Our robotics laboratory studies navigation in buildings. Its drones spend most of each charge holding themselves up over clear floor. We need a small four-rotor drone, of the 200 mm class, that also rolls on two free wheels, and flies only where the floor is blocked. Students will build, crash and repair it.

It works indoors on dry, slightly dusty floors at 10 to 35 °C, and travels in our existing cases. Screws must be ISO metric. It carries modules that we already own:

- computer on a 73 x 58 mm carrier, holes 64 x 51 mm
- depth camera, 71 x 10.5 x 14 mm, screws 44 mm apart
- tracking camera, 82 x 7 x 17.5 mm, screws 25 mm apart
- autopilot, 36 x 40 mm, holes 28 x 32 mm

Our workshop has mills, lathes, routers, saws, laser and waterjet cutters, presses, welding, printers and an electronics bench. Outside firms cast, mould, forge, form sheet, coat and make circuit boards.

| Need | Target or limit |
|---|---|
| Number built | 10 a year |
| Size over everything | 320 wide, 280 long, 280 high (mm) |
| Mass, ready to fly | 1.0 kg at most |
| Supply, to suit our chargers | 14.8 V |
| Power in hover | 227 W |
| Hover on one charge | 9 minutes |
| Full thrust of each rotor | 4.5 N |
| Hard landing on one wheel | 30 N upward |
| Sideways knock on a wheel's rim | 20 N, nothing may touch a turning propeller |
| Emergency stop | by radio, all four rotors |
| Cost of the pieces made for it | 400 euros a vehicle, so that broken ones are simply replaced |

# The design

**What hovering and knocks ask for**

I design for 848 g, or 2.08 N from each rotor in hover. Four rotors at 4.5 N give 18 N, a little over twice the weight. Nine minutes at 227 W takes 34 Wh, which at 14.8 V is a 2300 mAh pack.

On the floor, the hard landing puts 30 N under one wheel. The sideways knock puts 20 N on a 125 mm radius, so 2.5 N m reaches the axle.

**Propellers set the wheels, and the wheels set the width**

Four 4-inch propellers need about 86 W in ideal hover. At 42 % overall efficiency, plus 20 W for electronics, that makes 225 W. Three-inch ones would need 115 W ideal, or about 294 W in all, so they lose. Five-inch ones would save power, but push the wheels to about 275 mm and the width to 313 mm, which leaves 5 to 7 mm in the case.

With motors on a 200 mm diagonal, the 101.6 mm propellers reach 121.5 mm from the middle, both sideways and fore and aft. Wheels of 250 mm therefore enclose them by about 3 mm at any pitch. A 270 mm track leaves 7.4 mm, along the axle, between the blade tips and the plane of the wheels' screw heads.

**A body that hangs upright**

The wheels have no drive. The body pitches on their bearings, and part of the thrust pushes it along. It should right itself when the rotors stop, so the 228 g battery goes low, with its middle 42.5 mm under the axle. I estimate the body's centre of mass at 13 mm under it. The same pack as far above would lift that by more than 20 mm, and the body would fall over.

Holding 35° of pitch takes at most 8.3 N x 13 mm x sin 35° = 62 N mm. A thrust difference of 0.9 N between front and rear pairs, 70.7 mm from the axle, gives that.

The body is open: three plates on posts. A closed cover of 200 x 150 x 100 mm in 1.2 mm plastic would add about 200 g and break the mass limit.

**Cheap plates, and what they cost in stiffness**

Frames, deck and hub discs are phenolic laminate, and the wheel plates carbon laminate, each drilled and routed from sheet in one set-up. Carbon laminate is about six times stiffer, but the cost aim and the frequent breakages decide for phenolic wherever it is stiff enough. For the wheel plates it is too soft: a sideways knock would push them into a propeller. Their carbon sheet has fibres in four directions, because the spokes run in three. Routing asks for rounded inside corners: 2.5 mm in the slots, 4 mm in the wheel windows.

The main frame is 3 mm thick. Full thrust on the 41 mm free length of a 12 mm wide arm gives 4.5 x 41 / 18 = 10 MPa, and the motor rises about 0.6 mm. The deck and lower frame are 1.5 mm.

A moulded wheel would save many screws, but its tool would be spread over 20 wheels a year. Each wheel is instead two 1 mm plates, held 7 mm apart by 33 bought nylon columns. Under 30 N midway between spokes, the rim sees about 24 MPa.

**Two short axles instead of one long one**

A single axle would run straight through the autopilot, which stands across the axle line. Each wheel therefore has its own fixed shaft, a 10 x 8 mm phenolic tube. Its inner end stops in a milled socket, which sets the track; a slit clamp grips it 32 mm further out. Moving the two closer would raise the forces: at 32 mm, a 30 N landing already loads the clamp with 30 x 93 / 32 = 87 N.

The tube sees 30 MPa in that landing and 46 MPa in the sideways knock, at its reamed outer end. In bending from the landing, the frame's wing is the worst place: 87 N x 29 mm / 39 mm³ = 65 MPa at its root, against about 100 MPa for the laminate.

A turned 7075 stub axle is bonded into each tube and carries two shielded 6800 bearings, with their rows 6 mm apart. The knock puts 2500 / 6 = 417 N on each, half its 840 N static rating. The end washer seats on the journal and leaves 0.15 mm of end play, so its screw cannot squeeze the bearings.

**Direct-drive rotors**

Each propeller sits directly on a bought 2850 rpm/V outrunner. If the propeller turns 55 % of its shaft power into ideal thrust power, hover takes about 0.018 N m and full thrust about 0.040 N m. The motor gives 0.033 lasting and 0.057 peak, which the speed controller's current limit holds to 0.047, so full thrust is for seconds only. A gearbox would add mass and gain nothing here.

**Boards, cameras and leads**

A power board hangs under the main frame, with the speed controller above its central opening. The autopilot's board stands on top of the frame. Both boards come from a board maker. The computer hangs under the deck, with its cooler in a window. Camera and receiver holders and the guard over the battery are printed in PETG, shaped to stand on a flat face without supports. The tracking camera's holder stands on four silicone dampers.

No lead crosses a turning joint. Phase wires rise through slots to plugs tied on the arms. The computer's supply is tied to the right shaft where it passes between the propellers. On the autopilot's board, the supply, receiver and signal sockets have two, three and six ways, so a plug of one kind does not fit another.

**Building it, and getting back in**

1. Posts and motors go on the main frame.
2. The power board is built on the bench and lifted from below, while its phase plugs pass up through the slots. The autopilot's board then covers these, so it must come later.
3. Mounts, shafts, lower frame and the loaded deck follow, then the computer's leads.
4. The wheels go on next, then the battery. Motors and radio stop are tried without propellers. These go on with the battery unplugged, so that no rotor starts in a student's hand. The battery's plug goes in last, with the radio stop on, because it sits between the rear propellers.

One screw frees a wheel. The battery slides out at the rear right with its leads on. A motor comes off with four screws, a cable tie and its plug.

**Check against the brief**

- **Size:** met. It is 288 mm wide over the axle screws, and 250 mm long and high, against 320, 280 and 280 mm.
- **Mass:** not yet shown against 1.0 kg. The design mass is 848 g; adding up the pieces gives an estimate of 917 g, of which carbon instead of phenolic wheel plates makes 9 g, still to be weighed. The 83 g left must also carry the power board's fuses and regulators, which are not among the pieces.
- **Supply:** met, 14.8 V.
- **Modules and screws:** met. The mounts match the given hole patterns (64 x 51, 44, 25 and 28 x 32 mm), and the screws are ISO M2 and M3.
- **Dust and 10 to 35 °C:** not shown. The wheel bearings are shielded, but the heat of motors, speed controller and computer at 35 °C must be worked out, and a run on a dusty floor made, before release.
- **Hover power:** about 225 W at 848 g. At 917 g it would be about 250 W, so I count it as missed.
- **Hover time:** missed. Nine minutes empties the pack at 848 g; at 917 g it lasts about 8.2 minutes, with no landing reserve. Five-inch propellers with slower motors would need (250 - 20) x 4 / 5 + 20 = 204 W, before the weight of larger wheels and motors. At that power 34 Wh last 10 minutes at most, so nine must still be checked. The propellers would also strike the deck's posts and the shaft clamps, which would have to move, and the longer shafts need the knock worked out again. Would you accept that and their tight fit in the case, or rather the present power and time?
- **Thrust, 4.5 N:** to be tested; it asks about 0.040 N m, and the current limit leaves 0.047.
- **Landing, 30 N:** to be tested. Bending reaches 65 of about 100 MPa at the wing's root, without the notch effect of its corners and screw holes, which must be added. The closed clamp also squeezes the phenolic tube by up to 1 %, or about 70 MPa. Squeeze, bending and creep must be worked out together, and the clamp's slit made narrower if they are too much.
- **Sideways knock:** to be tested. Bending takes 46 of the tube's 100 MPa or so at its outer end, and 43 in the clamp, whose squeeze must still be added. The bearings take half their rating. A phenolic spoke taking the load alone would give about 1.1 mm a newton at the rim, or 22 mm, and still about 10 mm where the propeller passes 9 mm from it; the tube's bending adds about 4 mm there. The carbon wheel plates cost more, but with them 10 / 6 + 4 gives about 6 mm, inside the 7.4 mm at the screw heads. At the spoke's column holes each plate sees 10 N x 18 mm / 0.88 mm³ = 205 MPa, which would crack phenolic at about 100 MPa, while carbon laminate bears about 400, but less beside a hole, so that notch needs its own sum. The give of columns and frame comes on top, so a 20 N push on the rim must still confirm this. Carbon tubes would be the next upgrade, with a clamp that squeezes them less.
- **Radio stop:** to be tested. The receiver's kill channel reaches the autopilot, which cuts all four drives. Carbon screens radio, and the receiver sits between the two wheels, so the stop must also be tried without propellers from the far end of the flying area, with each wheel in turn toward the transmitter.
- **Ten a year:** met; no piece needs its own mould or die.
- **Cost:** not costed. Phenolic sheet, routing, printing and bought columns and posts serve it; the carbon wheel plates do not, and must be priced against the 400 euros.

Two more trade-offs remain. At the motors' peak of 17 A each, about 70 A would flow through battery connectors that are sold for 60 A, so the speed controller is set to hold each motor to 14 A: 4 x 14 + 2 = 58 A. That is only 2 A under the connectors' 60 A, so the limit's accuracy must be measured. It leaves 0.057 x 14 / 17 = 0.047 N m, against the estimated 0.040 for full thrust. The motor windings are open to dust; this stays unsettled until the dusty run shows whether closed motors are needed.

Neither the five-inch propellers nor the carbon tubes are in the model that follows. The propellers must be settled by your answer before its release, because they set the size of the wheels.

design.py (build123d, millimetres) builds the pieces and their assembly, and ends with product, the parts list, where each made piece names the folder of its shop programs. Its other words: bodies: what moves as one, the first standing still; joins: how the copies of a body hold; joints: a tree, each at 0 in the pose drawn; rolls: how it runs on the floor; cables: drawn only; order: each copy with the way it comes from, and how far; show: about six seconds of the product at work; along: threaded on before the wire is fixed; in_place: wound, tied or threaded where it sits; yearly: how many are made in a year; spec: the ratings, loads, sizes and flows of such a product; drives: what moves each axis; balances: it walks, flies, swims or balances. Part 1 of 3:

FILE: design.py
"""Rolling quadrotor: a 200 mm drone between two free wheels. Sizes are in the body's frame
x to the right along the axle, y forward, z up, with the origin in the middle of the axle."""

import math

from build123d import *


# ---------------------------------------------------------------- pose
PITCH = 20
RIGHT_SPOKE, LEFT_SPOKE = 4, 4
BLADE_ANGLES = (25, 70, 100, 50)

# ---------------------------------------------------------------- holes and edges
M2, M3 = 2, 3
M2_CLEAR, M3_CLEAR = 2.2, 3.2
PRINT_CLEAR = 2.4  # M2 through a printed wall
INSERT_D, INSERT_L = 3, 3  # M2 heat-set insert
LEAD_IN = 0.3
DOWEL_D, DOWEL_L, DOWEL_PRESS, DOWEL_DEPTH, DOWEL_SLIP = 2, 6, 1.98, 3.5, 2.05

# ---------------------------------------------------------------- wheels
WHEEL_R, TRACK = 125, 270
PLATE_T, COLUMN_L, COLUMN_AF = 1, 7, 4
RIM_W, SPOKE_W, SPOKES, HUB_D, WINDOW_FILLET = 7.5, 7.5, 6, 43, 4
RIM_COLUMNS, SPOKE_COLUMN_RADII = 18, (50, 86)
HUB_COLUMNS, HUB_COLUMN_R = 3, 14
DISC_D, DISC_T, DISC_BORE = 35, 2, 13.8
SLEEVE_D, HUB_BORE, SPIGOT_PLAY = 23, 21, 0.15
BEARING_BORE, BEARING_D, BEARING_W = 10, 19, 5  # 6800 ZZ, 840 N static: with their rows 6 apart, the two bear 40 N sideways on the rim
JOURNAL_D, SEAT_BORE = BEARING_BORE - 0.01, BEARING_D - 0.01  # g6 and N7: the outer rings turn, so they are the tight ones
INNER_RING_D, SHIELD_D = 12.9, 16.8
WHEEL_W = COLUMN_L + 2 * PLATE_T
LAND_W, LAND_BORE = 1, 17  # the shoulder between the outer rings
HUB_W = 2 * BEARING_W + LAND_W
SPIGOT_L = (HUB_W - COLUMN_L) / 2
DISC_RECESS = (HUB_BORE + 0.4, (HUB_W - WHEEL_W) / 2 + 0.1)  # clears the sleeve's end and the bearing
COLLAR_D, COLLAR_L = 12.4, 2.5  # bears on the inner ring only
END_PLAY = 0.15  # the end washer seats on the journal, so that its screw never loads the balls
JOURNAL_L = HUB_W + END_PLAY
STUB_SEAT, STUB_SEAT_L = 8.2, 15  # reamed in the shaft's end, since a tube's raw bore strays by 0.2
STUB_D, STUB_L, STUB_THREAD, STUB_DRILLED = STUB_SEAT - 0.1, 14, 7, 9.5  # bonded in with epoxy
WASHER_T = 1.6  # stays flat under the end screw's 800 N

# ---------------------------------------------------------------- shafts and their clamps
SHAFT_D, SHAFT_BORE = 10, 8
SOCKET_X, CLAMP_X, CLAMP_W, CLAMP_T, CLAMP_SCREWS = 42, 74, 24, 6, 17  # the socket stands on the frame's middle, so that the shaft bridges the wing's root
SOCKET_STOP, DOWEL_X = 2, 4.5  # the wall that the shaft ends on, which sets the track
SHAFT_END_X = SOCKET_X - CLAMP_T / 2
SHAFT_L = (TRACK - HUB_W) / 2 - COLLAR_L - SHAFT_END_X
CLAMP_TOP, CLAMP_FOOT, CLAMP_FILLET = 7.5, 6, 1.5
CLAMP_SLIT = 0.4  # it shuts once the shaft is gripped, so that the screw's full 0.9 N m leaves 350 MPa in the ring
FOOT_THREAD = 8
CLAMP_BORE = SHAFT_D + 0.03  # the shaft slides in while the screw is slack

# ---------------------------------------------------------------- main frame
FRAME_TOP, FRAME_T = -10, 3
FRAME_UNDER = FRAME_TOP - FRAME_T
CENTRE_W, CENTRE_L, WING_SPAN, WING_W, TONGUE_SPAN, TONGUE_W = 90, 76, 160, 26, 152, 37
MOTOR_R, ARM_W, PAD_D, FRAME_FILLET = 100, 12, 21, 3
ARM_ANGLES = (45, 135, 225, 315)  # front right, front left, rear left, rear right
MOTOR_PCD, MOTOR_OPENING = 12, 5.5
PHASE_SLOT_R, PHASE_SLOT = 32, (15, 10)
TONGUE_SLOT_Y, TONGUE_SLOT = 51, (18, 22)  # the front one passes the speed controller's and the tracking camera's leads
VENT = (7, 34)  # over the speed controller
SLOT_FILLET = 2.5

# ---------------------------------------------------------------- posts, lower frame and deck
POST_D, POST_THREAD, UPPER_POST_L, LOWER_POST_L = 5, 10, 48, 45
UPPER_POST_X, UPPER_POST_Y = 40, 22
SIDE_POST_X, END_POST_X, END_POST_Y = 57.5, 13.5, 70
DECK_T = 1.5  # deck and lower frame
LOWER_TOP = FRAME_UNDER - LOWER_POST_L
LOWER_UNDER = LOWER_TOP - DECK_T
LOWER_END_L, CROSS_SPAN, CROSS_ROOT, CROSS_TIP = 16, 125, 22, 14
DECK_UNDER = FRAME_TOP + UPPER_POST_L
DECK_TOP = DECK_UNDER + DECK_T
DECK_W, DECK_REAR, DECK_FRONT, DECK_FILLET, DECK_WINDOW = 96, -32, 42, 4, (59, 41)

# ---------------------------------------------------------------- motors and propellers
BELL_D, STATOR_D, STACK, TEETH, MAGNETS = 27, 22, 3.5, 12, 14
MOTOR_BASE_T, MOTOR_TUBE_D, MOTOR_TUBE_H, STACK_Z, COIL_END = 3.2, 8.6, 8, 4.5, 0.9
TOOTH_W, CORE_HUB_D, SHOE_T, AIR_GAP = 1.6, 11.2, 0.8, 0.25
MOTOR_SHAFT_D, MOTOR_BEARING_D, MOTOR_BEARING_W, MOTOR_BEARING_ZS = 3, 6, 2.5, (1.4, 5.5)  # MR63 ZZ
RING_Z, RING_T, BELL_Z, BELL_T, SEAT_Z, SEAT_D = 3.9, 0.75, 9.4, 1.3, 11.8, 9.2
PILOT_D, PILOT_L, PROP_SCREWS = 1.5, 4, 5  # T-mount: 1.5 pilot, two M2 screws 5 apart
LEAD_STUB, LEAD_STUB_Z = 12.5, 2.2
PROP_D, PROP_PITCH, BLADES, PROP_HUB_D, PROP_HUB_H, BLADE_Z, ROOT_ANGLE = 101.6, 58.4, 3, 11, 7, 4, 33  # 4 x 2.3 inch
BLADE = ((3.8, 5.5, 2.2, 0), (9, 8.5, 1.7, 0.3), (16, 11.5, 1.3, 0.8), (25, 13, 1.1, 1), (35, 11.5, 0.9, 0.5),
         (44, 8.5, 0.7, -0.6), (48.5, 5.5, 0.6, -1.4), (PROP_D / 2 - 0.1, 2, 0.5, -2))  # radius, chord, thickness, sweep

# ---------------------------------------------------------------- boards
BOARD_T, BOARD_FILLET = 1.6, 3
STACK_X, STACK_Y, SPACER_H, SPACER_D, STANDOFF_L = 13, 30, 3, 4, 9
UPPER_BOARD_UNDER = FRAME_TOP + SPACER_H
UPPER_BOARD_TOP = UPPER_BOARD_UNDER + BOARD_T
UPPER_BOARD, UPPER_BOARD_CORNER = (54, 70), 9
POWER_BOARD_TOP = FRAME_UNDER - STANDOFF_L
POWER_BOARD_UNDER = POWER_BOARD_TOP - BOARD_T
POWER_BOARD_W, POWER_BOARD_REAR, POWER_BOARD_FRONT, POWER_WINDOW_D = 66, -66, 36, 34
POWER_TAIL_W, POWER_TAIL_END, LUG_W, INSIDE_FILLET = 19, -72, 7, 1  # a tail between the rear posts, and lugs in the window
BATTERY_SOCKET_Y = -62  # the plug's grip stands clear behind frame and posts
OUTLET_X, OUTLET_Y, BUS_SOCKET, BUS_ANGLE = 20, 22, (23, -56), 135  # the bus socket takes the speed controller's plug
GUARD_T, GUARD_SKIN, GUARD_RIB, GUARD_WELL, GUARD_VENT = 2.4, 0.8, 1.4, 4.6, 20
TAB_SPAN, TAB_AHEAD, TAB_ROOM = 13.5, 6, 3.5  # the two soldered fixing tabs of an Amass XT60PW, and the guard's room for each
END_SOCKET_Y, SIDE_SOCKET_X, SIDE_SOCKET_Y = 31.5, 23.5, 15.7
ESC_W, ESC_HOLES, GROMMET_H, ESC_SOCKET_Y = 30, 20, 4, 12.5  # 20 mm stack pattern
STUD_NUT_L, GROMMET_UP = 1.6, 1.4  # a nut locks each screw in the power board as a stud
ESC_TOP = POWER_BOARD_TOP + STUD_NUT_L + GROMMET_H - GROMMET_UP
PILOT_CASE, PILOT_FEET, PILOT_HOLES = (36, 40, 24), 2.4, (28, 32)
HEADER = (3.2, 13, 4.4)
HEADER_X = -7  # off centre: turned round, the autopilot neither seats nor meets a contact
LAMP_T, LAMP_H, LAMP_Z, LAMP_FROM = 1, 2.4, 9.5, (5, -8)  # a light guide round each rear corner
STATUS_LAMP, STATUS_LAMP_X, STATUS_LAMP_Z = (1.6, 1, 4), 8.5, 23
FLUTE, FLUTE_X = (2, 0.6), 6

# ---------------------------------------------------------------- computer and cameras
COMPUTER_Y, CARRIER, CARRIER_HOLES, HANGER_L = -2, (73, 58), (64, 51), 8
CARRIER_UNDER = DECK_UNDER - HANGER_L - BOARD_T
MODULE, MODULE_Z, CHIP_TOP = (69.6, 45, 1.2), 5, 8.2  # Jetson Xavier NX, over the carrier's underside
COOLER, COOLER_BASE, COOLER_LID, FINS, FIN_GAP, FAN_D = (56, 38, 9.5), 2.5, 0.8, 14, 1.5, 31
FEED_X, FEED_Y, USB_Y, CAMERA_SOCKET_X, CARRIER_SOCKET_Y = 23.5, 11, -6, 20, 26  # on the carrier
DEPTH_CAMERA, DEPTH_BASELINE, PROJECTOR_X, DEPTH_LENS_D, DEPTH_FACE_Y = (71, 10.5, 14), 50, 4, 6, 40  # RealSense D430
DEPTH_SCREWS, DEPTH_WALL, DEPTH_BASE, DEPTH_BOSS, CHEEK_T, CAMERA_PLAY = 44, 3, 2.4, 1.5, 2.4, 0.3
DEPTH_BACK_Y = DEPTH_FACE_Y - DEPTH_CAMERA[1]
DEPTH_Z = DECK_TOP + DEPTH_BASE + DEPTH_CAMERA[2] / 2
EAR_X, EAR_Y, EAR_D, EAR_H, RIB_W = 42, 35, 8, 4.4, 6
CARD, CARD_LINK, CARD_LINK_X = (72, 1, 14), (12, 4), -10  # the depth processor card, and its link to the module
CARD_SHIELD, CARD_SHIELD_AT = (15, 7, 1.8), (11.5, -2)
CARD_Y = DEPTH_BACK_Y - DEPTH_WALL - DEPTH_BOSS
TRACKING_CAMERA, TRACKING_BASELINE, TRACKING_LENS_D = (82, 7, 17.5), 64, 8  # RealSense T261
TRACKING_BACK_Y, TRACKING_Z, TRACKING_SCREWS, TAIL_BOARD, TRACKING_SOCKET_Z = 54.5, -41, 25, 12, 4
HOLDER_REAR, HOLDER_FRONT, HOLDER_FOOT, HOLDER_WALL, HOLDER_H = 45, 66, 3, 4, 19  # behind the camera
DAMPER_D, DAMPER_H, DAMPER_THREAD, DAMPER_X, DAMPER_ROWS = 6, 5, 3, 13, 14  # the camera rings on them at 100 to 200 Hz, and the rotors run at 340 to 500
HOLDER_Y, HOLDER_UNDER = (HOLDER_REAR + HOLDER_FRONT) / 2, LOWER_TOP + DAMPER_H
LENS_T, FLEX_H = 1.2, 5
RECEIVER, RECEIVER_Y, RECEIVER_Z, AERIAL = (5, 11, 20), -12.5, 25, (2.5, 3, 3)  # between the propellers' discs
SEAT, SEAT_LEDGE, SEAT_SCREWS, TIE_SLOT = (6, 13), 2, 6, (1.6, 3.2)  # the receiver's holder, in line with the posts
RECEIVER_X, RECEIVER_TIE_Z = -UPPER_POST_X - (SEAT[0] + RECEIVER[0]) / 2, RECEIVER_Z - 5

# ---------------------------------------------------------------- battery
BATTERY, BATTERY_REAR, BATTERY_FILLET = (34, 105, 29), -62, 3
BATTERY_PAD = (30, 96, 1)
TAB_COVER, TAB_COVER_X = (23, 1.5, 26), -4
BATTERY_Y = BATTERY_REAR + BATTERY[1] / 2
STRAP_W, STRAP_T, STRAP_Y, STRAP_TAIL = 16, 1.2, -27, 33
BALANCE_PLUG, BALANCE_AT, BALANCE_LEAN = (15, 6, 24), (-32, -52, -79), 30  # 8 inside the rims, so it clears the floor at any pitch

# ---------------------------------------------------------------- connectors
# width, height, pin pitch, pin diameter, the shell's start and mouth from the pins, the plug's nose and grip, the side of the minus pole
XT60 = (15.5, 8.2, 7.2, 2.7, 2, 16.35, 7.5, 10, -1)  # Amass XT60PW
XT30 = (10.2, 5.2, 5, 1.9, 4.1, 13.1, 6, 7.5, 1)  # Amass XT30PW
SHELL_WALL, PLUG_GRIP = 0.7, 0.04  # a plug's nose is this much larger than its socket
GH, GH_MOUTH, GH_NOSE, GH_GRIP, GH_PITCH = (4.5, 4.05, 4.25), 2.45, (2.5, 3, 2.9), 2.7, 1.25  # JST GH; the span of the pins adds to both widths
SIGNAL_WAYS, SUPPLY_WAYS, RECEIVER_WAYS = 6, 2, 3  # of the upper board's sockets that a lead can reach, only its own has its number of ways
MR30, MR30_NOSE, MR30_PITCH, MR30_R = (13.5, 11.8, 5.2), 6, 3.5, 59.5  # Amass MR30: each half, and where they meet on the arm
USB_SHELL, USB_NOSE, USB_GRIP_T = (8.9, 3.2, 7.3), (8.3, 2.5, 6.5), (9.5, 3.8)  # USB-C
CAMERA_PLUG_L, COMPUTER_PLUG_L, RIBBON = 11, 20, (8, 0.8)
RIBBON_BEND = ((62, 22.2, 50), (76, 19, 50.2), (86, 12.5, 46), (90, 5, 39), (86, -2, 31.5), (76, -6.8, 27.6), (66, -8, 26.8))
TIE_W, TIE_T, TIE_HEAD, TIE_R = 2.5, 1, (4.5, 4.5, 3.2), 66
BATTERY_WIRE, BUS_WIRE, FEED_WIRE, FEED_TIE_X = 3.8, 3.6, 2.3, 58

# ---------------------------------------------------------------- hole patterns
UP = (Align.CENTER, Align.CENTER, Align.MIN)
SIDES = (1, -1)


def polar(r, angle):
    return r * math.cos(math.radians(angle)), r * math.sin(math.radians(angle))


def ring(r, count, start=0):
    return [polar(r, start + 360 * k / count) for k in range(count)]


def corners(x, y, shift=0):
    return [(x, shift + y), (-x, shift + y), (-x, shift - y), (x, shift - y)]


def pair(x, y=0):
    return [(x, y), (-x, y)]


WHEEL_HOLES = ring(WHEEL_R - RIM_W / 2, RIM_COLUMNS) + [p for r in SPOKE_COLUMN_RADII for p in ring(r, SPOKES)]
HUB_HOLES = ring(HUB_COLUMN_R, HUB_COLUMNS)
MOTOR_HOLES = ring(MOTOR_PCD / 2, 4, 45)
MOTOR_CENTRES = [polar(MOTOR_R, a) for a in ARM_ANGLES]
ARM_HOLES = [(x + u, y + v) for x, y in MOTOR_CENTRES for u, v in ring(MOTOR_PCD / 2, 4)]
UPPER_POSTS = corners(UPPER_POST_X, UPPER_POST_Y)
LOWER_POSTS = pair(SIDE_POST_X) + corners(END_POST_X, END_POST_Y)
SLIT_HOLES = [(s * CLAMP_X, s * CLAMP_SCREWS / 2) for s in SIDES]
FOOT_HOLES = corners(SOCKET_X, CLAMP_SCREWS / 2) + [(x, -y) for x, y in SLIT_HOLES]
DOWEL_HOLES = [(s * x, s * DOWEL_X) for x in (SOCKET_X, CLAMP_X) for s in SIDES]
STACK_HOLES = corners(STACK_X, STACK_Y)
TAIL_HOLES = pair(STACK_X, BATTERY_SOCKET_Y)
POWER_HOLES = STACK_HOLES + TAIL_HOLES
BUS_PINS = [(BUS_SOCKET[0] + x, BUS_SOCKET[1] + y) for x, y in ring(XT60[2] / 2, 2, BUS_ANGLE + 90)]  # minus, plus
BUS_TABS = [(BUS_SOCKET[0] + x + u, BUS_SOCKET[1] + y + v) for x, y in ring(TAB_SPAN / 2, 2, BUS_ANGLE + 90) for u, v in [polar(TAB_AHEAD, BUS_ANGLE)]]
ESC_PATTERN = corners(ESC_HOLES / 2, ESC_HOLES / 2)
PILOT_PATTERN = corners(PILOT_HOLES[0] / 2, PILOT_HOLES[1] / 2)
HANGERS = corners(CARRIER_HOLES[0] / 2, CARRIER_HOLES[1] / 2, COMPUTER_Y)
EAR_HOLES = pair(EAR_X, EAR_Y)
HOLDER_HOLES = corners(DAMPER_X, DAMPER_ROWS / 2, HOLDER_Y)
SEAT_HOLES = [(-UPPER_POST_X, RECEIVER_Y + y) for y, _ in pair(SEAT_SCREWS / 2)]


# ================================================================ routed plates

def make_wheel_plate():
    with BuildPart() as plate:
        with BuildSketch(mode=Mode.PRIVATE) as windows:
            Circle(WHEEL_R - RIM_W)
            Circle(HUB_D / 2, mode=Mode.SUBTRACT)
            with PolarLocations(WHEEL_R / 2, SPOKES):
                Rectangle(WHEEL_R, SPOKE_W, mode=Mode.SUBTRACT)
            fillet(windows.vertices(), WINDOW_FILLET)
        with BuildSketch():
            Circle(WHEEL_R)
            add(windows.sketch, mode=Mode.SUBTRACT)
        extrude(amount=PLATE_T)
        Hole(HUB_BORE / 2)
        with Locations(*WHEEL_HOLES, *HUB_HOLES):
            Hole(M2_CLEAR / 2)
    return plate.part


def make_hub_disc():
    """Its outer face lies on z = 0."""
    with BuildPart() as disc:
        Cylinder(DISC_D / 2, DISC_T, align=UP)
        Hole(DISC_BORE / 2)  # covers the bearing's outer ring and shield
        with Locations((0, 0, DISC_T)):
            Hole(DISC_RECESS[0] / 2, DISC_RECESS[1])
        with Locations(*HUB_HOLES):
            Hole(M2_CLEAR / 2)
    return disc.part


def make_main_frame():
    with BuildPart() as frame:
        with BuildSketch() as outline:
            Rectangle(CENTRE_W, CENTRE_L)
            Rectangle(WING_SPAN, WING_W)
            Rectangle(TONGUE_W, TONGUE_SPAN)
            with PolarLocations(MOTOR_R / 2, 4, ARM_ANGLES[0]):
                Rectangle(MOTOR_R, ARM_W)
            with Locations(*MOTOR_CENTRES):
                Circle(PAD_D / 2)
            fillet([v for v in outline.vertices() if math.hypot(v.X, v.Y) < MOTOR_R], FRAME_FILLET)
            with PolarLocations(PHASE_SLOT_R, 4, ARM_ANGLES[0]):
                RectangleRounded(*PHASE_SLOT, SLOT_FILLET, mode=Mode.SUBTRACT)
            with Locations((0, TONGUE_SLOT_Y), (0, -TONGUE_SLOT_Y)):
                RectangleRounded(*TONGUE_SLOT, SLOT_FILLET, mode=Mode.SUBTRACT)
            RectangleRounded(*VENT, SLOT_FILLET, mode=Mode.SUBTRACT)
        extrude(amount=FRAME_T)
        with Locations(*MOTOR_CENTRES):
            Hole(MOTOR_OPENING / 2)
        with Locations(*ARM_HOLES, *POWER_HOLES):
            Hole(M2_CLEAR / 2)
        with Locations(*UPPER_POSTS, *LOWER_POSTS, *SLIT_HOLES, *FOOT_HOLES):
            Hole(M3_CLEAR / 2)
        with Locations(*DOWEL_HOLES):
            Hole(DOWEL_SLIP / 2)
    return frame.part


def make_lower_frame():
    with BuildPart() as frame:
        with BuildSketch() as outline:
            Rectangle(BATTERY[0], TONGUE_SPAN)
            root, tip, end = BATTERY[0] / 2, CROSS_SPAN / 2, TONGUE_SPAN / 2
            Polygon((root, -CROSS_ROOT / 2), (tip, -CROSS_TIP / 2), (tip, CROSS_TIP / 2), (root, CROSS_ROOT / 2), align=None)
            Polygon((0, end), (0, end - 2 * LOWER_END_L), (root, end - 2 * LOWER_END_L), (TONGUE_W / 2, end - LOWER_END_L), (TONGUE_W / 2, end), align=None)
            mirror(about=Plane.YZ)
            mirror(about=Plane.XZ)
            fillet(outline.vertices(), FRAME_FILLET)
        extrude(amount=DECK_T)
        with Locations(*LOWER_POSTS):
            Hole(M3_CLEAR / 2)
        with Locations(*HOLDER_HOLES):
            Hole(M2_CLEAR / 2)
    return frame.part


def make_top_deck():
    with BuildPart() as deck:
        with BuildSketch():
            with Locations((0, (DECK_FRONT + DECK_REAR) / 2)):
                RectangleRounded(DECK_W, DECK_FRONT - DECK_REAR, DECK_FILLET)
            with Locations((0, COMPUTER_Y)):
                RectangleRounded(*DECK_WINDOW, SLOT_FILLET, mode=Mode.SUBTRACT)  # for the cooler
        extrude(amount=DECK_T)
        with Locations(*UPPER_POSTS):
            Hole(M3_CLEAR / 2)
        with Locations(*HANGERS, *EAR_HOLES, *SEAT_HOLES):
            Hole(M2_CLEAR / 2)
    return deck.part


def make_battery_pad():
    with BuildPart() as pad:
        with BuildSketch():
            RectangleRounded(*BATTERY_PAD[:2], FRAME_FILLET)
        extrude(amount=BATTERY_PAD[2])
    return pad.part


# ================================================================ axle

def make_shaft():
    with BuildPart() as shaft:
        Cylinder(SHAFT_D / 2, SHAFT_L, align=UP)
        chamfer(shaft.edges().group_by(Axis.Z)[0], LEAD_IN)
        Hole(SHAFT_BORE / 2)
        with Locations((0, 0, SHAFT_L)):
            Hole(STUB_SEAT / 2, STUB_SEAT_L)
    return shaft.part


def make_stub_axle():
    """The bearings' shoulder lies on z = 0."""
    with BuildPart() as stub:
        with Locations((0, 0, -COLLAR_L - STUB_L)):
            Cylinder(STUB_D / 2, STUB_L, align=UP)
        with Locations((0, 0, -COLLAR_L)):
            Cylinder(COLLAR_D / 2, COLLAR_L, align=UP)
        Cylinder(JOURNAL_D / 2, JOURNAL_L, align=UP)  # seat of two 6800 bearings
        ends = stub.edges().filter_by(GeomType.CIRCLE).group_by(Axis.Z)
        chamfer(ends[0] + ends[-1], LEAD_IN)
        with Locations((0, 0, JOURNAL_L)):
            Hole(M3 / 2, STUB_THREAD)
            Hole((M3 - 0.5) / 2, STUB_DRILLED)
    return stub.part


def make_hub_sleeve():
    with BuildPart() as sleeve:
        Cylinder(SLEEVE_D / 2, COLUMN_L)
        Cylinder((HUB_BORE - SPIGOT_PLAY) / 2, HUB_W)  # a spigot through each wheel plate
        Hole(LAND_BORE / 2)
        with Locations(*[(0, 0, s * (LAND_W + BEARING_W) / 2) for s in SIDES]):
            Cylinder(SEAT_BORE / 2, BEARING_W, mode=Mode.SUBTRACT)  # seats of two 6800 bearings
        ends = sleeve.edges().filter_by(GeomType.CIRCLE).group_by(Axis.Z)
        chamfer(ends[0] + ends[-1], LEAD_IN)
    return sleeve.part


def make_end_washer():
    with BuildPart() as washer:
        Cylinder(COLLAR_D / 2, WASHER_T, align=UP)
        chamfer(washer.edges().group_by(Axis.Z)[-1], LEAD_IN)
        Hole(M3_CLEAR / 2)
    return washer.part


def mount_outline(ear):
    """A foot on the frame, and flanks that slope up to a round top over the shaft; with ear, the +x side is square."""
    foot, shoulder = CLAMP_W / 2, FRAME_TOP + CLAMP_FOOT
    turn = math.degrees(math.acos(CLAMP_TOP / math.hypot(foot, shoulder)) + math.atan2(shoulder, foot))
    x, y = polar(CLAMP_TOP, turn)
    with BuildSketch() as outline:
        with BuildLine():
            Polyline((-x, y), (-foot, shoulder), (-foot, FRAME_TOP), (foot, FRAME_TOP), *([(foot, CLAMP_TOP), (0, CLAMP_TOP)] if ear else [(foot, shoulder), (x, y)]))
            RadiusArc((-x, y), (0, CLAMP_TOP) if ear else (x, y), CLAMP_TOP)
        make_face()
        fillet([v for v in outline.vertices() if abs(v.X) > x + 1 and v.Y > FRAME_TOP + 1], CLAMP_FILLET)
    return outline.sketch


def make_shaft_socket():
    """Takes the shaft's inner end. Its bore lies along z, open toward +z, and its foot toward -y."""
    with BuildPart() as socket:
        with BuildSketch(Plane.XY.offset(CLAMP_T / 2)):
            add(mount_outline(ear=False))
        extrude(amount=-CLAMP_T - SOCKET_STOP)
        with Locations((0, 0, CLAMP_T / 2)):
            Hole(CLAMP_BORE / 2, CLAMP_T)
        chamfer(socket.edges().filter_by(lambda e: e.is_closed).sort_by(Axis.Z)[-1], LEAD_IN)
        Hole(SHAFT_BORE / 2)
        with Locations(Plane.XZ.offset(-FRAME_TOP)):
            with Locations(*pair(CLAMP_SCREWS / 2)):
                Hole((M3 - 0.5) / 2)
                Hole(M3 / 2, FOOT_THREAD)
            with Locations((DOWEL_X, 0)):
                Hole(DOWEL_PRESS / 2, DOWEL_DEPTH)
    return socket.part


def make_shaft_clamp():
    """Its bore lies along z and its foot toward -y. A dowel and the short screw hold it on the frame; the long screw draws the slit shut."""
    with BuildPart() as clamp:
        with BuildSketch():
            add(mount_outline(ear=True))
        extrude(amount=CLAMP_T / 2, both=True)
        Hole(CLAMP_BORE / 2)
        chamfer(clamp.edges().filter_by(lambda e: e.is_closed), LEAD_IN)
        with Locations((CLAMP_W / 2, 0)):
            Box(CLAMP_W, CLAMP_SLIT, CLAMP_T, mode=Mode.SUBTRACT)
        with Locations(Plane.XZ.offset(-FRAME_TOP)):
            with Locations((CLAMP_SCREWS / 2, 0)):
                Hole(M3 / 2)
                Hole(M3_CLEAR / 2, -FRAME_TOP)
            with Locations((-CLAMP_SCREWS / 2, 0)):
                Hole((M3 - 0.5) / 2)
                Hole(M3 / 2, FOOT_THREAD)
            with Locations((DOWEL_X, 0)):
                Hole(DOWEL_PRESS / 2, DOWEL_DEPTH)
    return clamp.part


def make_bearing_inner_ring():
    with BuildPart() as inner:
        Cylinder(INNER_RING_D / 2, BEARING_W, align=UP)
        Hole(BEARING_BORE / 2)
    return inner.part


def make_bearing_outer_ring():
    with BuildPart() as outer:
        Cylinder(BEARING_D / 2, BEARING_W, align=UP)
        Hole(SHIELD_D / 2)
        with Locations((0, 0, BEARING_W / 2)):
            Cylinder(SHIELD_D / 2, BEARING_W - 0.2)  # balls and shields
        Hole(INNER_RING_D / 2 + 0.03)
    return outer.part


# ================================================================ printed holders

def make_depth_holder():
    """Stands on the deck at z = 0; the camera's back lies on y = 0."""
    width, deep, high = DEPTH_CAMERA
    inside, middle = width + 2 * CAMERA_PLAY, DEPTH_BASE + high / 2
    with BuildPart() as holder:
        with BuildSketch():
            with Locations((0, (deep - DEPTH_WALL) / 2)):
                RectangleRounded(inside + 2 * CHEEK_T, deep + DEPTH_WALL, 1)
        extrude(amount=DEPTH_BASE + high)
        with BuildSketch():
            with Locations((0, EAR_Y - DEPTH_BACK_Y)):
                SlotCenterToCenter(2 * EAR_X, EAR_D)
        extrude(amount=EAR_H)
        with Locations((0, deep, DEPTH_BASE)):
            Box(inside, 2 * deep, high, align=UP, mode=Mode.SUBTRACT)  # the camera's bed
        with BuildSketch(Plane.XZ.offset(DEPTH_WALL)):
            with Locations(*pair(DEPTH_SCREWS / 2, (DEPTH_BASE + high) / 2)):
                Rectangle(RIB_W, DEPTH_BASE + high)
        extrude(amount=DEPTH_BOSS)  # ribs that carry the processor card
        with Locations((CARD_LINK_X, 0, middle - CARD_LINK[1] / 2 - 1)):
            Box(CARD_LINK[0] + 2, 4 * DEPTH_WALL, high, align=UP, mode=Mode.SUBTRACT)  # notch for the card's link
        with Locations(Plane.XZ):
            with Locations(*pair(DEPTH_SCREWS / 2, middle)):
                Hole(PRINT_CLEAR / 2)
        with Locations(*pair(EAR_X, EAR_Y - DEPTH_BACK_Y)):
            Hole(INSERT_D / 2)
    return holder.part


def make_tracking_holder():
    """Stands on its dampers at z = 0; the camera's back lies on y = 0."""
    rear, middle = HOLDER_REAR - TRACKING_BACK_Y, TRACKING_Z - HOLDER_UNDER
    with BuildPart() as holder:
        with BuildSketch():
            with Locations((0, HOLDER_Y - TRACKING_BACK_Y)):
                RectangleRounded(TONGUE_W, HOLDER_FRONT - HOLDER_REAR, FRAME_FILLET)
        extrude(amount=HOLDER_FOOT)
        with Locations((0, -HOLDER_WALL / 2)):
            Box(TONGUE_W, HOLDER_WALL, HOLDER_H, align=UP)
        with BuildSketch(Plane.YZ):
            Polygon((rear, HOLDER_FOOT), (-HOLDER_WALL, HOLDER_FOOT), (-HOLDER_WALL, HOLDER_H), align=None)
        extrude(amount=HOLDER_WALL, both=True)  # gusset
        with Locations(Plane.XZ):
            with Locations(*pair(TRACKING_SCREWS / 2, middle)):
                Hole(PRINT_CLEAR / 2)
        with Locations(*[(x, y - TRACKING_BACK_Y) for x, y in HOLDER_HOLES]):
            Hole(INSERT_D / 2)
    return holder.part


def make_receiver_holder():
    """Hangs under the deck. The receiver lies on its -x face, and stands on a ledge that leaves room for its wires."""
    thick, wide = SEAT
    low = RECEIVER_Z - RECEIVER[2] / 2 - SEAT_LEDGE
    with BuildPart() as holder:
        Box(thick, wide, DECK_UNDER - low, align=UP)
        with Locations((-(thick + RECEIVER[0]) / 2, wide / 4)):
            Box(RECEIVER[0], wide / 2, SEAT_LEDGE, align=UP)
        with Locations((0, 0, RECEIVER_TIE_Z - low)):
            Box(TIE_SLOT[0], wide, TIE_SLOT[1], mode=Mode.SUBTRACT)
        with Locations(*[(0, y - RECEIVER_Y, DECK_UNDER - low) for _, y in SEAT_HOLES]):
            Hole(INSERT_D / 2, INSERT_L + 1)
    return holder.part


def make_board_guard():
    """A smooth skin between the battery and the power board's pins and screw heads."""
    wells = POWER_HOLES + ESC_PATTERN
    with BuildPart() as guard:
        with BuildSketch() as outline:
            add(power_outline())
        extrude(amount=GUARD_T)
        with BuildSketch(Plane.XY.offset(GUARD_SKIN)):
            add(offset(outline.sketch, -GUARD_RIB, mode=Mode.PRIVATE))
            with Locations(*[(x, (POWER_BOARD_FRONT + POWER_BOARD_REAR) / 2) for x, _ in pair(STACK_X)]):
                Rectangle(GUARD_RIB, POWER_BOARD_FRONT - POWER_BOARD_REAR, mode=Mode.SUBTRACT)
            with Locations(*wells):
                Circle(GUARD_WELL / 2 + GUARD_RIB + 0.6, mode=Mode.SUBTRACT)
            with Locations(*BUS_TABS):
                Rectangle(TAB_ROOM, TAB_ROOM)  # the rib stops short of the bus socket's tab
        extrude(amount=GUARD_T, mode=Mode.SUBTRACT)
        Hole(GUARD_VENT / 2)
        with Locations(*wells):
            Hole(GUARD_WELL / 2)
    return guard.part


# ================================================================ circuit boards

def power_outline():
    with BuildSketch() as outline:
        with Locations((0, (POWER_BOARD_FRONT + POWER_BOARD_REAR) / 2)):
            RectangleRounded(POWER_BOARD_W, POWER_BOARD_FRONT - POWER_BOARD_REAR, BOARD_FILLET)
        with Locations((0, POWER_TAIL_END / 2)):
            RectangleRounded(POWER_TAIL_W, -POWER_TAIL_END, BOARD_FILLET)
        fillet([v for v in outline.vertices() if abs(v.X) < POWER_TAIL_W and abs(v.Y - POWER_BOARD_REAR) < 0.1], INSIDE_FILLET)
    return outline.sketch


def make_power_board():
    with BuildPart() as board:
        with BuildSketch(mode=Mode.PRIVATE) as window:  # lets air to the speed controller, which stands on its four lugs
            Circle(POWER_WINDOW_D / 2)
            with PolarLocations(math.hypot(*ESC_PATTERN[0]) + LUG_W / 2, 4, 45):
                SlotCenterToCenter(LUG_W, LUG_W, mode=Mode.SUBTRACT)
            fillet([v for v in window.vertices() if math.hypot(v.X, v.Y) > POWER_WINDOW_D / 2 - 0.1 and min(abs(v.X), abs(v.Y)) > 1], INSIDE_FILLET)
        with BuildSketch():
            add(power_outline())
            add(window.sketch, mode=Mode.SUBTRACT)
        extrude(amount=BOARD_T)
        with Locations(*POWER_HOLES, *ESC_PATTERN):
            Hole(M2_CLEAR / 2)
        with Locations(*pair(XT60[2] / 2, BATTERY_SOCKET_Y), *BUS_PINS):
            Hole(XT60[3] / 2)
        with Locations(*corners(OUTLET_X, XT30[2] / 2, OUTLET_Y)):
            Hole(XT30[3] / 2)
    return board.part


def make_upper_board():
    with BuildPart() as board:
        with BuildSketch() as outline:
            Rectangle(*UPPER_BOARD)
            chamfer(outline.vertices(), UPPER_BOARD_CORNER)  # room for the phase wires
        extrude(amount=BOARD_T)
        with Locations(*STACK_HOLES, *PILOT_PATTERN):
            Hole(M2_CLEAR / 2)
    return board.part


# ================================================================ motor (bought): mounting face on z = 0, leads toward +x

def make_motor_base():
    with BuildPart() as base:
        with BuildSketch():
            Circle(MOTOR_TUBE_D / 2 + 0.5)
            with PolarLocations(MOTOR_PCD / 4, 4, 45):
                SlotCenterToCenter(MOTOR_PCD / 2, 4.6)
        extrude(amount=MOTOR_BASE_T)
        with Locations((LEAD_STUB / 2, 0)):
            Box(LEAD_STUB, 6, 0.8, align=UP)  # tongue under the leads
        Cylinder(MOTOR_TUBE_D / 2, MOTOR_TUBE_H, align=UP)
        Hole(MOTOR_BEARING_D / 2 - 0.4)
        Cylinder(MOTOR_BEARING_D / 2, MOTOR_BEARING_ZS[0] + MOTOR_BEARING_W, align=UP, mode=Mode.SUBTRACT)
        with Locations((0, 0, MOTOR_TUBE_H)):
            Hole(MOTOR_BEARING_D / 2, MOTOR_BEARING_W)
        with Locations(*MOTOR_HOLES):
            Hole(M2 / 2)
    return base.part


def make_motor_stator():
    with BuildPart() as stator:
        with BuildSketch(Plane.XY.offset(STACK_Z)):
            Circle(STATOR_D / 2)
            Circle(STATOR_D / 2 - SHOE_T, mode=Mode.SUBTRACT)
            with PolarLocations(STATOR_D / 2, TEETH, 180 / TEETH):
                Rectangle(4 * SHOE_T, 1.2, mode=Mode.SUBTRACT)  # slot openings
            with PolarLocations((STATOR_D - SHOE_T) / 4, TEETH):
                Rectangle((STATOR_D - SHOE_T) / 2, TOOTH_W)
            Circle(CORE_HUB_D / 2)
            Circle(MOTOR_TUBE_D / 2, mode=Mode.SUBTRACT)
        extrude(amount=STACK)
    return stator.part


def make_motor_windings():
    inner, outer, low = CORE_HUB_D / 2 + 0.3, STATOR_D / 2 - SHOE_T - 0.4, STACK_Z - COIL_END
    with BuildPart() as coils:
        with BuildSketch(Plane.XY.offset(low)):
            with PolarLocations(0, TEETH):
                Polygon((inner, -1.4), (outer, -2.2), (outer, 2.2), (inner, 1.4), align=None)
        extrude(amount=STACK + 2 * COIL_END)
        with Locations((0, 0, STACK_Z)):
            with PolarLocations(STATOR_D / 4, TEETH):
                Box(STATOR_D / 2, TOOTH_W, STACK, align=UP, mode=Mode.SUBTRACT)
        with BuildSketch(Plane.XY.offset(low)):
            Circle(inner + 0.5)
            Circle(MOTOR_TUBE_D / 2 + 0.3, mode=Mode.SUBTRACT)
        extrude(amount=COIL_END - 0.1)  # the wires that cross from coil to coil
        with Locations((LEAD_STUB - 2.5, 0, 0.8)):
            Box(5, 5.6, low - 0.7, align=UP)  # where the three leads are joined on
    return coils.part


def make_motor_bearing():
    with BuildPart() as bearing:
        Cylinder(MOTOR_BEARING_D / 2, MOTOR_BEARING_W, align=UP)
        Hole(MOTOR_SHAFT_D / 2 + 0.02)
    return bearing.part


def make_motor_magnet_ring():
    bore = BELL_D / 2 - RING_T
    with BuildPart() as rotor:
        with BuildSketch(Plane.XY.offset(STACK_Z - 0.25)):
            Circle(bore)
            Circle(STATOR_D / 2 + AIR_GAP, mode=Mode.SUBTRACT)
            with PolarLocations(bore, MAGNETS):
                Rectangle(5, 1, mode=Mode.SUBTRACT)  # between the magnets
        extrude(amount=STACK + 0.5)
        with BuildSketch(Plane.XY.offset(RING_Z)):
            Circle(BELL_D / 2)
            Circle(bore, mode=Mode.SUBTRACT)
        extrude(amount=BELL_Z - RING_Z)
    return rotor.part


def make_motor_bell():
    with BuildPart() as bell:
        with Locations((0, 0, BELL_Z)):
            Cylinder(BELL_D / 2, BELL_T, align=UP)
        chamfer(bell.edges().group_by(Axis.Z)[-1], 0.6)
        with BuildSketch(Plane.XY.offset(BELL_Z)) as windows:
            Circle(BELL_D / 2 - 1.8)
            Circle(SEAT_D / 2 + 0.8, mode=Mode.SUBTRACT)
            with PolarLocations(BELL_D / 4, 6):
                Rectangle(BELL_D / 2, 1.8, mode=Mode.SUBTRACT)
            fillet(windows.vertices(), 1)
        extrude(amount=BELL_T, mode=Mode.SUBTRACT)
        with Locations((0, 0, MOTOR_TUBE_H + 0.1)):
            Cylinder(SEAT_D / 2, SEAT_Z - MOTOR_TUBE_H - 0.1, align=UP)
        with Locations((0, 0, SEAT_Z)):
            Hole(MOTOR_SHAFT_D / 2 - 0.5)
            with Locations(*pair(PROP_SCREWS / 2)):
                Hole(M2 / 2)
    return bell.part


def make_motor_shaft():
    with BuildPart() as shaft:
        with Locations((0, 0, MOTOR_BEARING_ZS[0] - 0.85)):
            Cylinder(MOTOR_SHAFT_D / 2 + 0.6, 0.8, align=UP)  # retainer
            Cylinder(MOTOR_SHAFT_D / 2, MOTOR_TUBE_H + 0.95 - MOTOR_BEARING_ZS[0], align=UP)
        with Locations((0, 0, MOTOR_TUBE_H)):
            Cylinder(MOTOR_SHAFT_D / 2 - 0.5, SEAT_Z - MOTOR_TUBE_H, align=UP)
        with Locations((0, 0, SEAT_Z)):
            Cylinder(PILOT_D / 2, PILOT_L, align=UP)
        chamfer(shaft.edges().group_by(Axis.Z)[-1], LEAD_IN)
    return shaft.part


def make_propeller_cw():
    """Three twisted blades; it turns clockwise, seen from above."""
    with BuildPart(mode=Mode.PRIVATE) as blade:
        for r, chord, thick, sweep in BLADE:
            twist = min(math.degrees(math.atan(PROP_PITCH / (2 * math.pi * r))), ROOT_ANGLE)
            with BuildSketch(Plane.YZ.offset(r)):
                with Locations((-sweep, BLADE_Z)):
                    Ellipse(chord / 2, thick / 2, rotation=-twist)
        loft()
    with BuildPart() as prop:
        Cylinder(PROP_HUB_D / 2, PROP_HUB_H, align=UP)
        chamfer(prop.edges().filter_by(GeomType.CIRCLE), 0.4)
        with PolarLocations(0, BLADES, 30):
            add(blade.part)
        Hole(PILOT_D / 2 + 0.02)
        with Locations(*pair(PROP_SCREWS / 2)):
            Hole(M2_CLEAR / 2)
    return prop.part


def make_propeller_ccw():
    with BuildPart() as prop:
        add(make_propeller_cw())
        mirror(about=Plane.YZ, mode=Mode.REPLACE)
    return prop.part


# ================================================================ electronics (bought)

def make_speed_controller():
    """The board's top lies on z = 0."""
    with BuildPart() as esc:
        with BuildSketch():
            RectangleRounded(ESC_W, ESC_W, 2)
        extrude(amount=-BOARD_T)
        with Locations((0, 0, -BOARD_T - 0.5)):
            with GridLocations(3.8, 3.8, 4, 6):
                Box(3.2, 3.2, 1)  # 24 transistors
        with Locations((0, 0, 0.5)):
            with GridLocations(8, 8, 2, 2):
                Box(4, 4, 1)  # a controller for each motor
        with Locations(*[(x, y, GROMMET_UP - GROMMET_H) for x, y in ESC_PATTERN]):
            Cylinder(SPACER_D / 2 + 0.2, GROMMET_H, align=UP)
            Hole(M2_CLEAR / 2)
    return esc.part


def make_autopilot():
    """Its feet stand on z = 0."""
    width, length, high = PILOT_CASE
    with BuildPart() as case:
        with BuildSketch(Plane.XY.offset(PILOT_FEET)):
            RectangleRounded(width, length, 2)
        extrude(amount=high)
        chamfer(case.edges().group_by(Axis.Z)[-1], 0.8)
        with BuildSketch(Plane.XY.offset(PILOT_FEET + high / 2)):
            Rectangle(2 * width, 2 * length)
            RectangleRounded(width - 0.8, length - 0.8, 1.6, mode=Mode.SUBTRACT)
        extrude(amount=0.6, mode=Mode.SUBTRACT)  # seam of the lid
        with Locations(*PILOT_PATTERN):
            Cylinder(2.5, PILOT_FEET, align=UP)
            Cylinder(M2 / 2, 5, align=UP, mode=Mode.SUBTRACT)
        with Locations((HEADER_X, 0)):
            Box(HEADER[0] + 0.4, HEADER[1] + 0.4, HEADER[2], align=UP, mode=Mode.SUBTRACT)  # its pins stand in here
        with Locations(Pos(0, 0, LAMP_Z), Pos(0, 0, LAMP_Z) * Rot(0, 180, 0)):
            add(make_autopilot_lamp(), mode=Mode.SUBTRACT)
        with Locations((STATUS_LAMP_X, (STATUS_LAMP[1] - length) / 2, STATUS_LAMP_Z)):
            Box(*STATUS_LAMP, mode=Mode.SUBTRACT)
        with Locations(*[(x, -length / 2, LAMP_Z + LAMP_H) for x, _ in pair(FLUTE_X)]):
            Box(FLUTE[0], 2 * FLUTE[1], high, align=UP, mode=Mode.SUBTRACT)
        with BuildSketch(Plane.XZ.offset(-length / 2)):
            with Locations((9, PILOT_FEET + 6)):
                SlotOverall(*USB_NOSE[:2])  # USB-C port for setting it up
            with Locations((-9, PILOT_FEET + 6)):
                Rectangle(11.5, 1.2)  # slot for the log card
        extrude(amount=USB_NOSE[2], mode=Mode.SUBTRACT)
    return case.part


def make_autopilot_lamp():
    """Round the case's rear right corner; turned over, it suits the left one."""
    width, length, _ = PILOT_CASE
    with BuildPart() as lamp:
        with BuildSketch():
            RectangleRounded(width, length, 2)
            RectangleRounded(width - 2 * LAMP_T, length - 2 * LAMP_T, 2 - LAMP_T, mode=Mode.SUBTRACT)
            with Locations(LAMP_FROM):
                Rectangle(width, length, align=(Align.MIN, Align.MAX), mode=Mode.INTERSECT)
        extrude(amount=LAMP_H / 2, both=True)
    return lamp.part


def make_status_lamp():
    with BuildPart() as lamp:
        Box(*STATUS_LAMP)
    return lamp.part


def make_autopilot_socket():
    with BuildPart() as socket:
        Box(*HEADER, align=UP)
        with Locations((0, 0, HEADER[2])):
            with GridLocations(1.27, 1.27, 2, 10):
                Box(0.6, 0.6, 4, mode=Mode.SUBTRACT)
    return socket.part


def make_computer_carrier():
    """Its underside lies on z = 0."""
    with BuildPart() as carrier:
        with BuildSketch():
            RectangleRounded(*CARRIER, 2)
        extrude(amount=BOARD_T)
        with Locations((0, 3 - MODULE[1] / 2, BOARD_T)):
            Box(MODULE[0], 5, MODULE_Z - BOARD_T, align=UP)  # 260-way edge socket
        with Locations(*[(x, MODULE[1] / 2 - 4, BOARD_T) for x, _ in pair(MODULE[0] / 2 - 3)]):
            Cylinder(2.2, MODULE_Z - BOARD_T, align=UP)
        with Locations((-14, -4, -1.5)):
            Box(30, 22, 3)  # radio card
        with Locations((10, -14, -2), (10, 10, -2)):
            Box(7, 7, 4)  # regulators' coils
        with Locations(*corners(CARRIER_HOLES[0] / 2, CARRIER_HOLES[1] / 2)):
            Hole(M2_CLEAR / 2)
        with Locations(*[(FEED_X, FEED_Y + y) for y, _ in pair(XT30[2] / 2)]):
            Hole(XT30[3] / 2)
    return carrier.part


def make_computer_module():
    with BuildPart() as module:
        with Locations((0, 0, MODULE_Z)):
            Box(*MODULE, align=UP)
            Box(24, 24, CHIP_TOP - MODULE_Z, align=UP)  # processor
            with GridLocations(44, 16, 2, 2):
                Box(12, 10, MODULE[2] + 1, align=UP)  # memory
    return module.part


def make_computer_cooler():
    width, length, high = COOLER
    with BuildPart() as cooler:
        with BuildSketch(Plane.XY.offset(CHIP_TOP)):
            RectangleRounded(width, length, 2)
        extrude(amount=high)
        with Locations((0, 0, CHIP_TOP + COOLER_BASE)):
            with GridLocations(1, length / (FINS + 1), 1, FINS):
                Box(width, FIN_GAP, high - COOLER_BASE - COOLER_LID, align=UP, mode=Mode.SUBTRACT)  # the fan draws from above, and blows out through these at both sides
            Cylinder(FAN_D / 2 + 0.6, high, align=UP, mode=Mode.SUBTRACT)
    return cooler.part


def make_computer_fan():
    high = COOLER[2] - COOLER_BASE - 0.5
    with BuildPart() as fan:
        with Locations((0, 0, CHIP_TOP + COOLER_BASE)):
            Cylinder(FAN_D / 4, high, align=UP)
        with BuildSketch(Plane.XY.offset(CHIP_TOP + COOLER_BASE + 1)):
            with PolarLocations(FAN_D / 3, 13):
                Rectangle(FAN_D / 3, 0.7, rotation=30)
        extrude(amount=high - 1.5)
    return fan.part


def make_depth_camera():
    """Its back lies on y = 0, and it looks along +y."""
    width, deep, high = DEPTH_CAMERA
    with BuildPart() as camera:
        with BuildSketch(Plane.XZ):
            RectangleRounded(width, high, 1)
        extrude(amount=-deep)
        with BuildSketch(Plane.XZ.offset(-deep)):
            with Locations(*pair(DEPTH_BASELINE / 2), (PROJECTOR_X, 0)):
                Circle(DEPTH_LENS_D / 2 + 2.2)
                Circle(DEPTH_LENS_D / 2 + 1.2, mode=Mode.SUBTRACT)
                Circle(DEPTH_LENS_D / 2)
            with Locations((CARD_LINK_X, (FLEX_H - high) / 2)):
                Rectangle(CARD_LINK[0], FLEX_H)  # recess for the module's own connector
        extrude(amount=LENS_T, mode=Mode.SUBTRACT)
        with Locations(Plane.XZ):
            with Locations(*pair(DEPTH_SCREWS / 2)):
                Hole(M2 / 2, 6)
    return camera.part


def make_depth_connector():
    with BuildPart() as connector:
        Box(CARD_LINK[0] - 2, FLEX_H - 1, LENS_T - 0.3, align=UP)
    return connector.part


def lens(d):
    with BuildPart() as glass:
        Cylinder(d / 2, LENS_T, align=UP)
        fillet(glass.edges().group_by(Axis.Z)[-1], LENS_T * 0.75)
    return glass.part


def make_depth_lens():
    return lens(DEPTH_LENS_D)


def make_tracking_lens():
    return lens(TRACKING_LENS_D)

def make_depth_card():
    """Its front lies on y = 0, with the chips behind."""
    width, thick, high = CARD
    with BuildPart() as card:
        with BuildSketch(Plane.XZ):
            RectangleRounded(width, high, 1)
        extrude(amount=thick)
        with BuildSketch(Plane.XZ.offset(thick)):
            with Locations((0, 4.8)):
                Rectangle(12, 3.5)
            with Locations((14, 5.2), (20, 5.2), (26, 5.2)):
                Rectangle(2.5, 3)
            with Locations((-13, -2), (-30, 0)):
                Rectangle(5, 5)
        extrude(amount=1.8)
        with BuildSketch(Plane.XZ):
            with Locations((CARD_LINK_X, 0)):
                Rectangle(*CARD_LINK)
        extrude(amount=-DEPTH_WALL - DEPTH_BOSS)  # rigid link to the module
        with Locations(Plane.XZ):
            with Locations(*pair(DEPTH_SCREWS / 2)):
                Hole(M2_CLEAR / 2)
    return card.part


def make_card_shield():
    """The can over the depth processor."""
    with BuildPart() as shield:
        with BuildSketch():
            RectangleRounded(*CARD_SHIELD[:2], 0.8)
        extrude(amount=CARD_SHIELD[2])
        chamfer(shield.edges().group_by(Axis.Z)[-1], LEAD_IN)
    return shield.part


def make_tracking_camera():
    """Its back lies on y = 0, and it looks along +y."""
    width, deep, high = TRACKING_CAMERA
    with BuildPart() as camera:
        with BuildSketch(Plane.XZ):
            RectangleRounded(width, high, 1.5)
        extrude(amount=-deep)
        with BuildSketch(Plane.XZ):
            with Locations(((width + TAIL_BOARD) / 2, -0.5)):
                Rectangle(TAIL_BOARD, high - 3)
        extrude(amount=-1)  # its board stands out at the right, for the socket
        with BuildSketch(Plane.XZ.offset(-deep)):
            with Locations(*pair(TRACKING_BASELINE / 2)):
                Circle(TRACKING_LENS_D / 2 + 2)
                Circle(TRACKING_LENS_D / 2 + 1, mode=Mode.SUBTRACT)
                Circle(TRACKING_LENS_D / 2)
        extrude(amount=LENS_T, mode=Mode.SUBTRACT)
        with BuildSketch(Plane.XZ.offset(-deep)):
            RectangleRounded(14, 13, 1)
        extrude(amount=0.4, mode=Mode.SUBTRACT)  # lid over the processor
        with Locations(Plane.XZ):
            with Locations(*pair(TRACKING_SCREWS / 2)):
                Hole(M2 / 2)
    return camera.part


def make_receiver():
    with BuildPart() as receiver:
        Box(*RECEIVER)
        fillet(receiver.edges().filter_by(Axis.Z), 1)
        with Locations((-(RECEIVER[0] + AERIAL[0]) / 2, 1, 0.5)):
            Box(*AERIAL)
    return receiver.part


def make_receiver_lamp():
    with BuildPart() as lamp:
        Box(2.4, 0.8, 3)
    return lamp.part


def make_battery():
    width, length, high = BATTERY
    with BuildPart() as battery:
        with BuildSketch(Plane.XZ):
            with Locations((0, high / 2)):
                RectangleRounded(width, high, BATTERY_FILLET)
        extrude(amount=length / 2, both=True)
        fillet(battery.faces().filter_by(Axis.Y).edges(), 1)
        with Locations((0, length / 2, high / 2)):
            with GridLocations(width / 4 - 1.5, 1, 3, 1):
                Box(1, 1.6, high - 6, mode=Mode.SUBTRACT)  # the four cells' ends
    return battery.part


def make_battery_tab_cover():
    """The black end of the pack, over the cells' tabs."""
    with BuildPart() as cover:
        with BuildSketch(Plane.XZ):
            RectangleRounded(TAB_COVER[0], TAB_COVER[2], 2)
        extrude(amount=TAB_COVER[1])
    return cover.part


def make_battery_strap():
    """Round battery and lower frame, whose underside lies on z = 0."""
    width, high = BATTERY[0], BATTERY[2] + BATTERY_PAD[2] + DECK_T
    with BuildPart() as strap:
        with BuildSketch(Plane.XZ, mode=Mode.PRIVATE) as inside:
            with Locations((0, high / 2)):
                Rectangle(width, high)
            fillet(inside.vertices().group_by(Axis.Y)[-1], BATTERY_FILLET)
        with BuildSketch(Plane.XZ):
            add(offset(inside.sketch_local, STRAP_T, mode=Mode.PRIVATE))
            with Locations((-STRAP_TAIL / 2, -1.5 * STRAP_T)):
                SlotOverall(width + STRAP_TAIL, 1.5 * STRAP_T)  # the hook-and-loop overlap and its free end
            add(inside.sketch_local, mode=Mode.SUBTRACT)
        extrude(amount=STRAP_W / 2, both=True)
    return strap.part


# ================================================================ connectors (bought): they sit on z = 0, mouth toward +y

def keyed(width, high, minus=1):
    """The section of an XT connector: the two corners at its minus pole are cut off, so that it fits one way only."""
    with BuildSketch() as section:
        Rectangle(width, high)
        chamfer([v for v in section.vertices() if v.X * minus > 0], high / 4)
    return section.sketch


def power_socket(width, high, pitch, pin, start, mouth, nose, grip, minus):
    with BuildPart() as socket:
        with Locations((0, (start + mouth) / 2)):
            Box(width, mouth - start, high, align=UP)
        with BuildSketch(Plane((0, mouth, high / 2), (1, 0, 0), (0, -1, 0))):
            add(keyed(width - 2 * SHELL_WALL, high - 2 * SHELL_WALL, minus))
        extrude(amount=nose, mode=Mode.SUBTRACT)
        with Locations(*[(x, 0, -BOARD_T - 0.8) for x, _ in pair(pitch / 2)]):
            Cylinder(pin / 2 - 0.05, BOARD_T + 0.8 + (high + pin) / 2, align=UP)  # solder pins
        with Locations(*[(x, start / 2, high / 2) for x, _ in pair(pitch / 2)]):
            Box(pin - 0.6, start, pin - 0.6)
    return socket.part


def power_plug(width, high, pitch, pin, start, mouth, nose, grip, minus):
    with BuildPart() as plug:
        with BuildSketch(Plane((0, mouth, high / 2), (1, 0, 0), (0, -1, 0))):
            add(keyed(width - 2 * SHELL_WALL + PLUG_GRIP, high - 2 * SHELL_WALL + PLUG_GRIP, minus))
        extrude(amount=nose - 0.2)
        with BuildSketch(Plane((0, mouth, high / 2), (1, 0, 0), (0, -1, 0))):
            add(keyed(width, high, minus))
        extrude(amount=-grip)
        with Locations((0, mouth + grip / 2, 0), (0, mouth + grip / 2, high)):
            with GridLocations(1, grip / 5, 1, 3):
                Box(width / 2, grip / 10, 0.8, mode=Mode.SUBTRACT)  # grip ribs
    return plug.part


def make_xt60_socket():
    return power_socket(*XT60)


def make_xt60_plug():
    return power_plug(*XT60)


def make_xt30_socket():
    return power_socket(*XT30)


def make_xt30_plug():
    return power_plug(*XT30)


def gh_socket(ways):
    span = (ways - 1) * GH_PITCH
    with BuildPart() as socket:
        with Locations((0, GH_MOUTH - GH[1] / 2)):
            Box(span + GH[0], GH[1], GH[2], align=UP)
        with Locations((0, GH_MOUTH - GH_NOSE[1] / 2, GH[2] / 2)):
            Box(span + GH_NOSE[0], GH_NOSE[1], GH_NOSE[2], mode=Mode.SUBTRACT)
    return socket.part


def gh_plug(ways):
    width = (ways - 1) * GH_PITCH + GH_NOSE[0]
    with BuildPart() as plug:
        with Locations((0, GH_MOUTH - GH_NOSE[1] / 2, GH[2] / 2)):
            Box(width + PLUG_GRIP, GH_NOSE[1], GH_NOSE[2] + PLUG_GRIP)
        with Locations((0, GH_MOUTH + GH_GRIP / 2, GH[2] / 2)):
            Box(width + 1, GH_GRIP, GH_NOSE[2] + 0.6)
        with Locations((0, GH_MOUTH + GH_GRIP / 2, GH[2] - 0.5)):
            Box(4, GH_GRIP - 0.6, 0.5, align=UP)  # latch, which also keys it
    return plug.part


def make_signal_socket():
    return gh_socket(SIGNAL_WAYS)


def make_signal_plug():
    return gh_plug(SIGNAL_WAYS)


def make_supply_socket():
    return gh_socket(SUPPLY_WAYS)


def make_supply_plug():
    return gh_plug(SUPPLY_WAYS)


def make_receiver_socket():
    return gh_socket(RECEIVER_WAYS)


def make_receiver_plug():
    return gh_plug(RECEIVER_WAYS)


def phase_connector(way):
    """Half of an MR30 pair. The halves meet at x = 0; the socket lies toward +x, and the plug's nose in it."""
    length, width, high = MR30
    with BuildPart() as half:
        with BuildSketch(Plane.YZ):
            with Locations((0, high / 2)):
                RectangleRounded(width, high, 1)
        extrude(amount=way * length)
        with BuildSketch(Plane.YZ):
            with Locations((0, high / 2)):
                add(keyed(width - 2 * SHELL_WALL + PLUG_GRIP * (way < 0), high - 2 * SHELL_WALL + PLUG_GRIP * (way < 0)))
        extrude(amount=MR30_NOSE, mode=Mode.SUBTRACT if way > 0 else Mode.ADD)
    return half.part


def make_phase_socket():
    return phase_connector(1)


def make_phase_plug():
    return phase_connector(-1)


def make_usb_socket():
    """Its mouth lies at y = 0."""
    with BuildPart() as socket:
        with BuildSketch(Plane.XZ):
            with Locations((0, USB_SHELL[1] / 2)):
                RectangleRounded(*USB_SHELL[:2], 1.2)
        extrude(amount=USB_SHELL[2])
        with BuildSketch(Plane.XZ):
            with Locations((0, USB_SHELL[1] / 2)):
                SlotOverall(*USB_NOSE[:2])
        extrude(amount=USB_NOSE[2], mode=Mode.SUBTRACT)
    return socket.part


def usb_plug(length):
    with BuildPart() as plug:
        with BuildSketch(Plane.XZ):
            with Locations((0, USB_SHELL[1] / 2)):
                SlotOverall(USB_NOSE[0] + PLUG_GRIP, USB_NOSE[1] + PLUG_GRIP)
        extrude(amount=USB_NOSE[2])
        with BuildSketch(Plane.XZ):
            with Locations((0, USB_SHELL[1] / 2)):
                RectangleRounded(*USB_GRIP_T, 1.2)
        extrude(amount=-length)
    return plug.part


def make_camera_usb_plug():
    return usb_plug(CAMERA_PLUG_L)


def make_computer_usb_plug():
    return usb_plug(COMPUTER_PLUG_L)
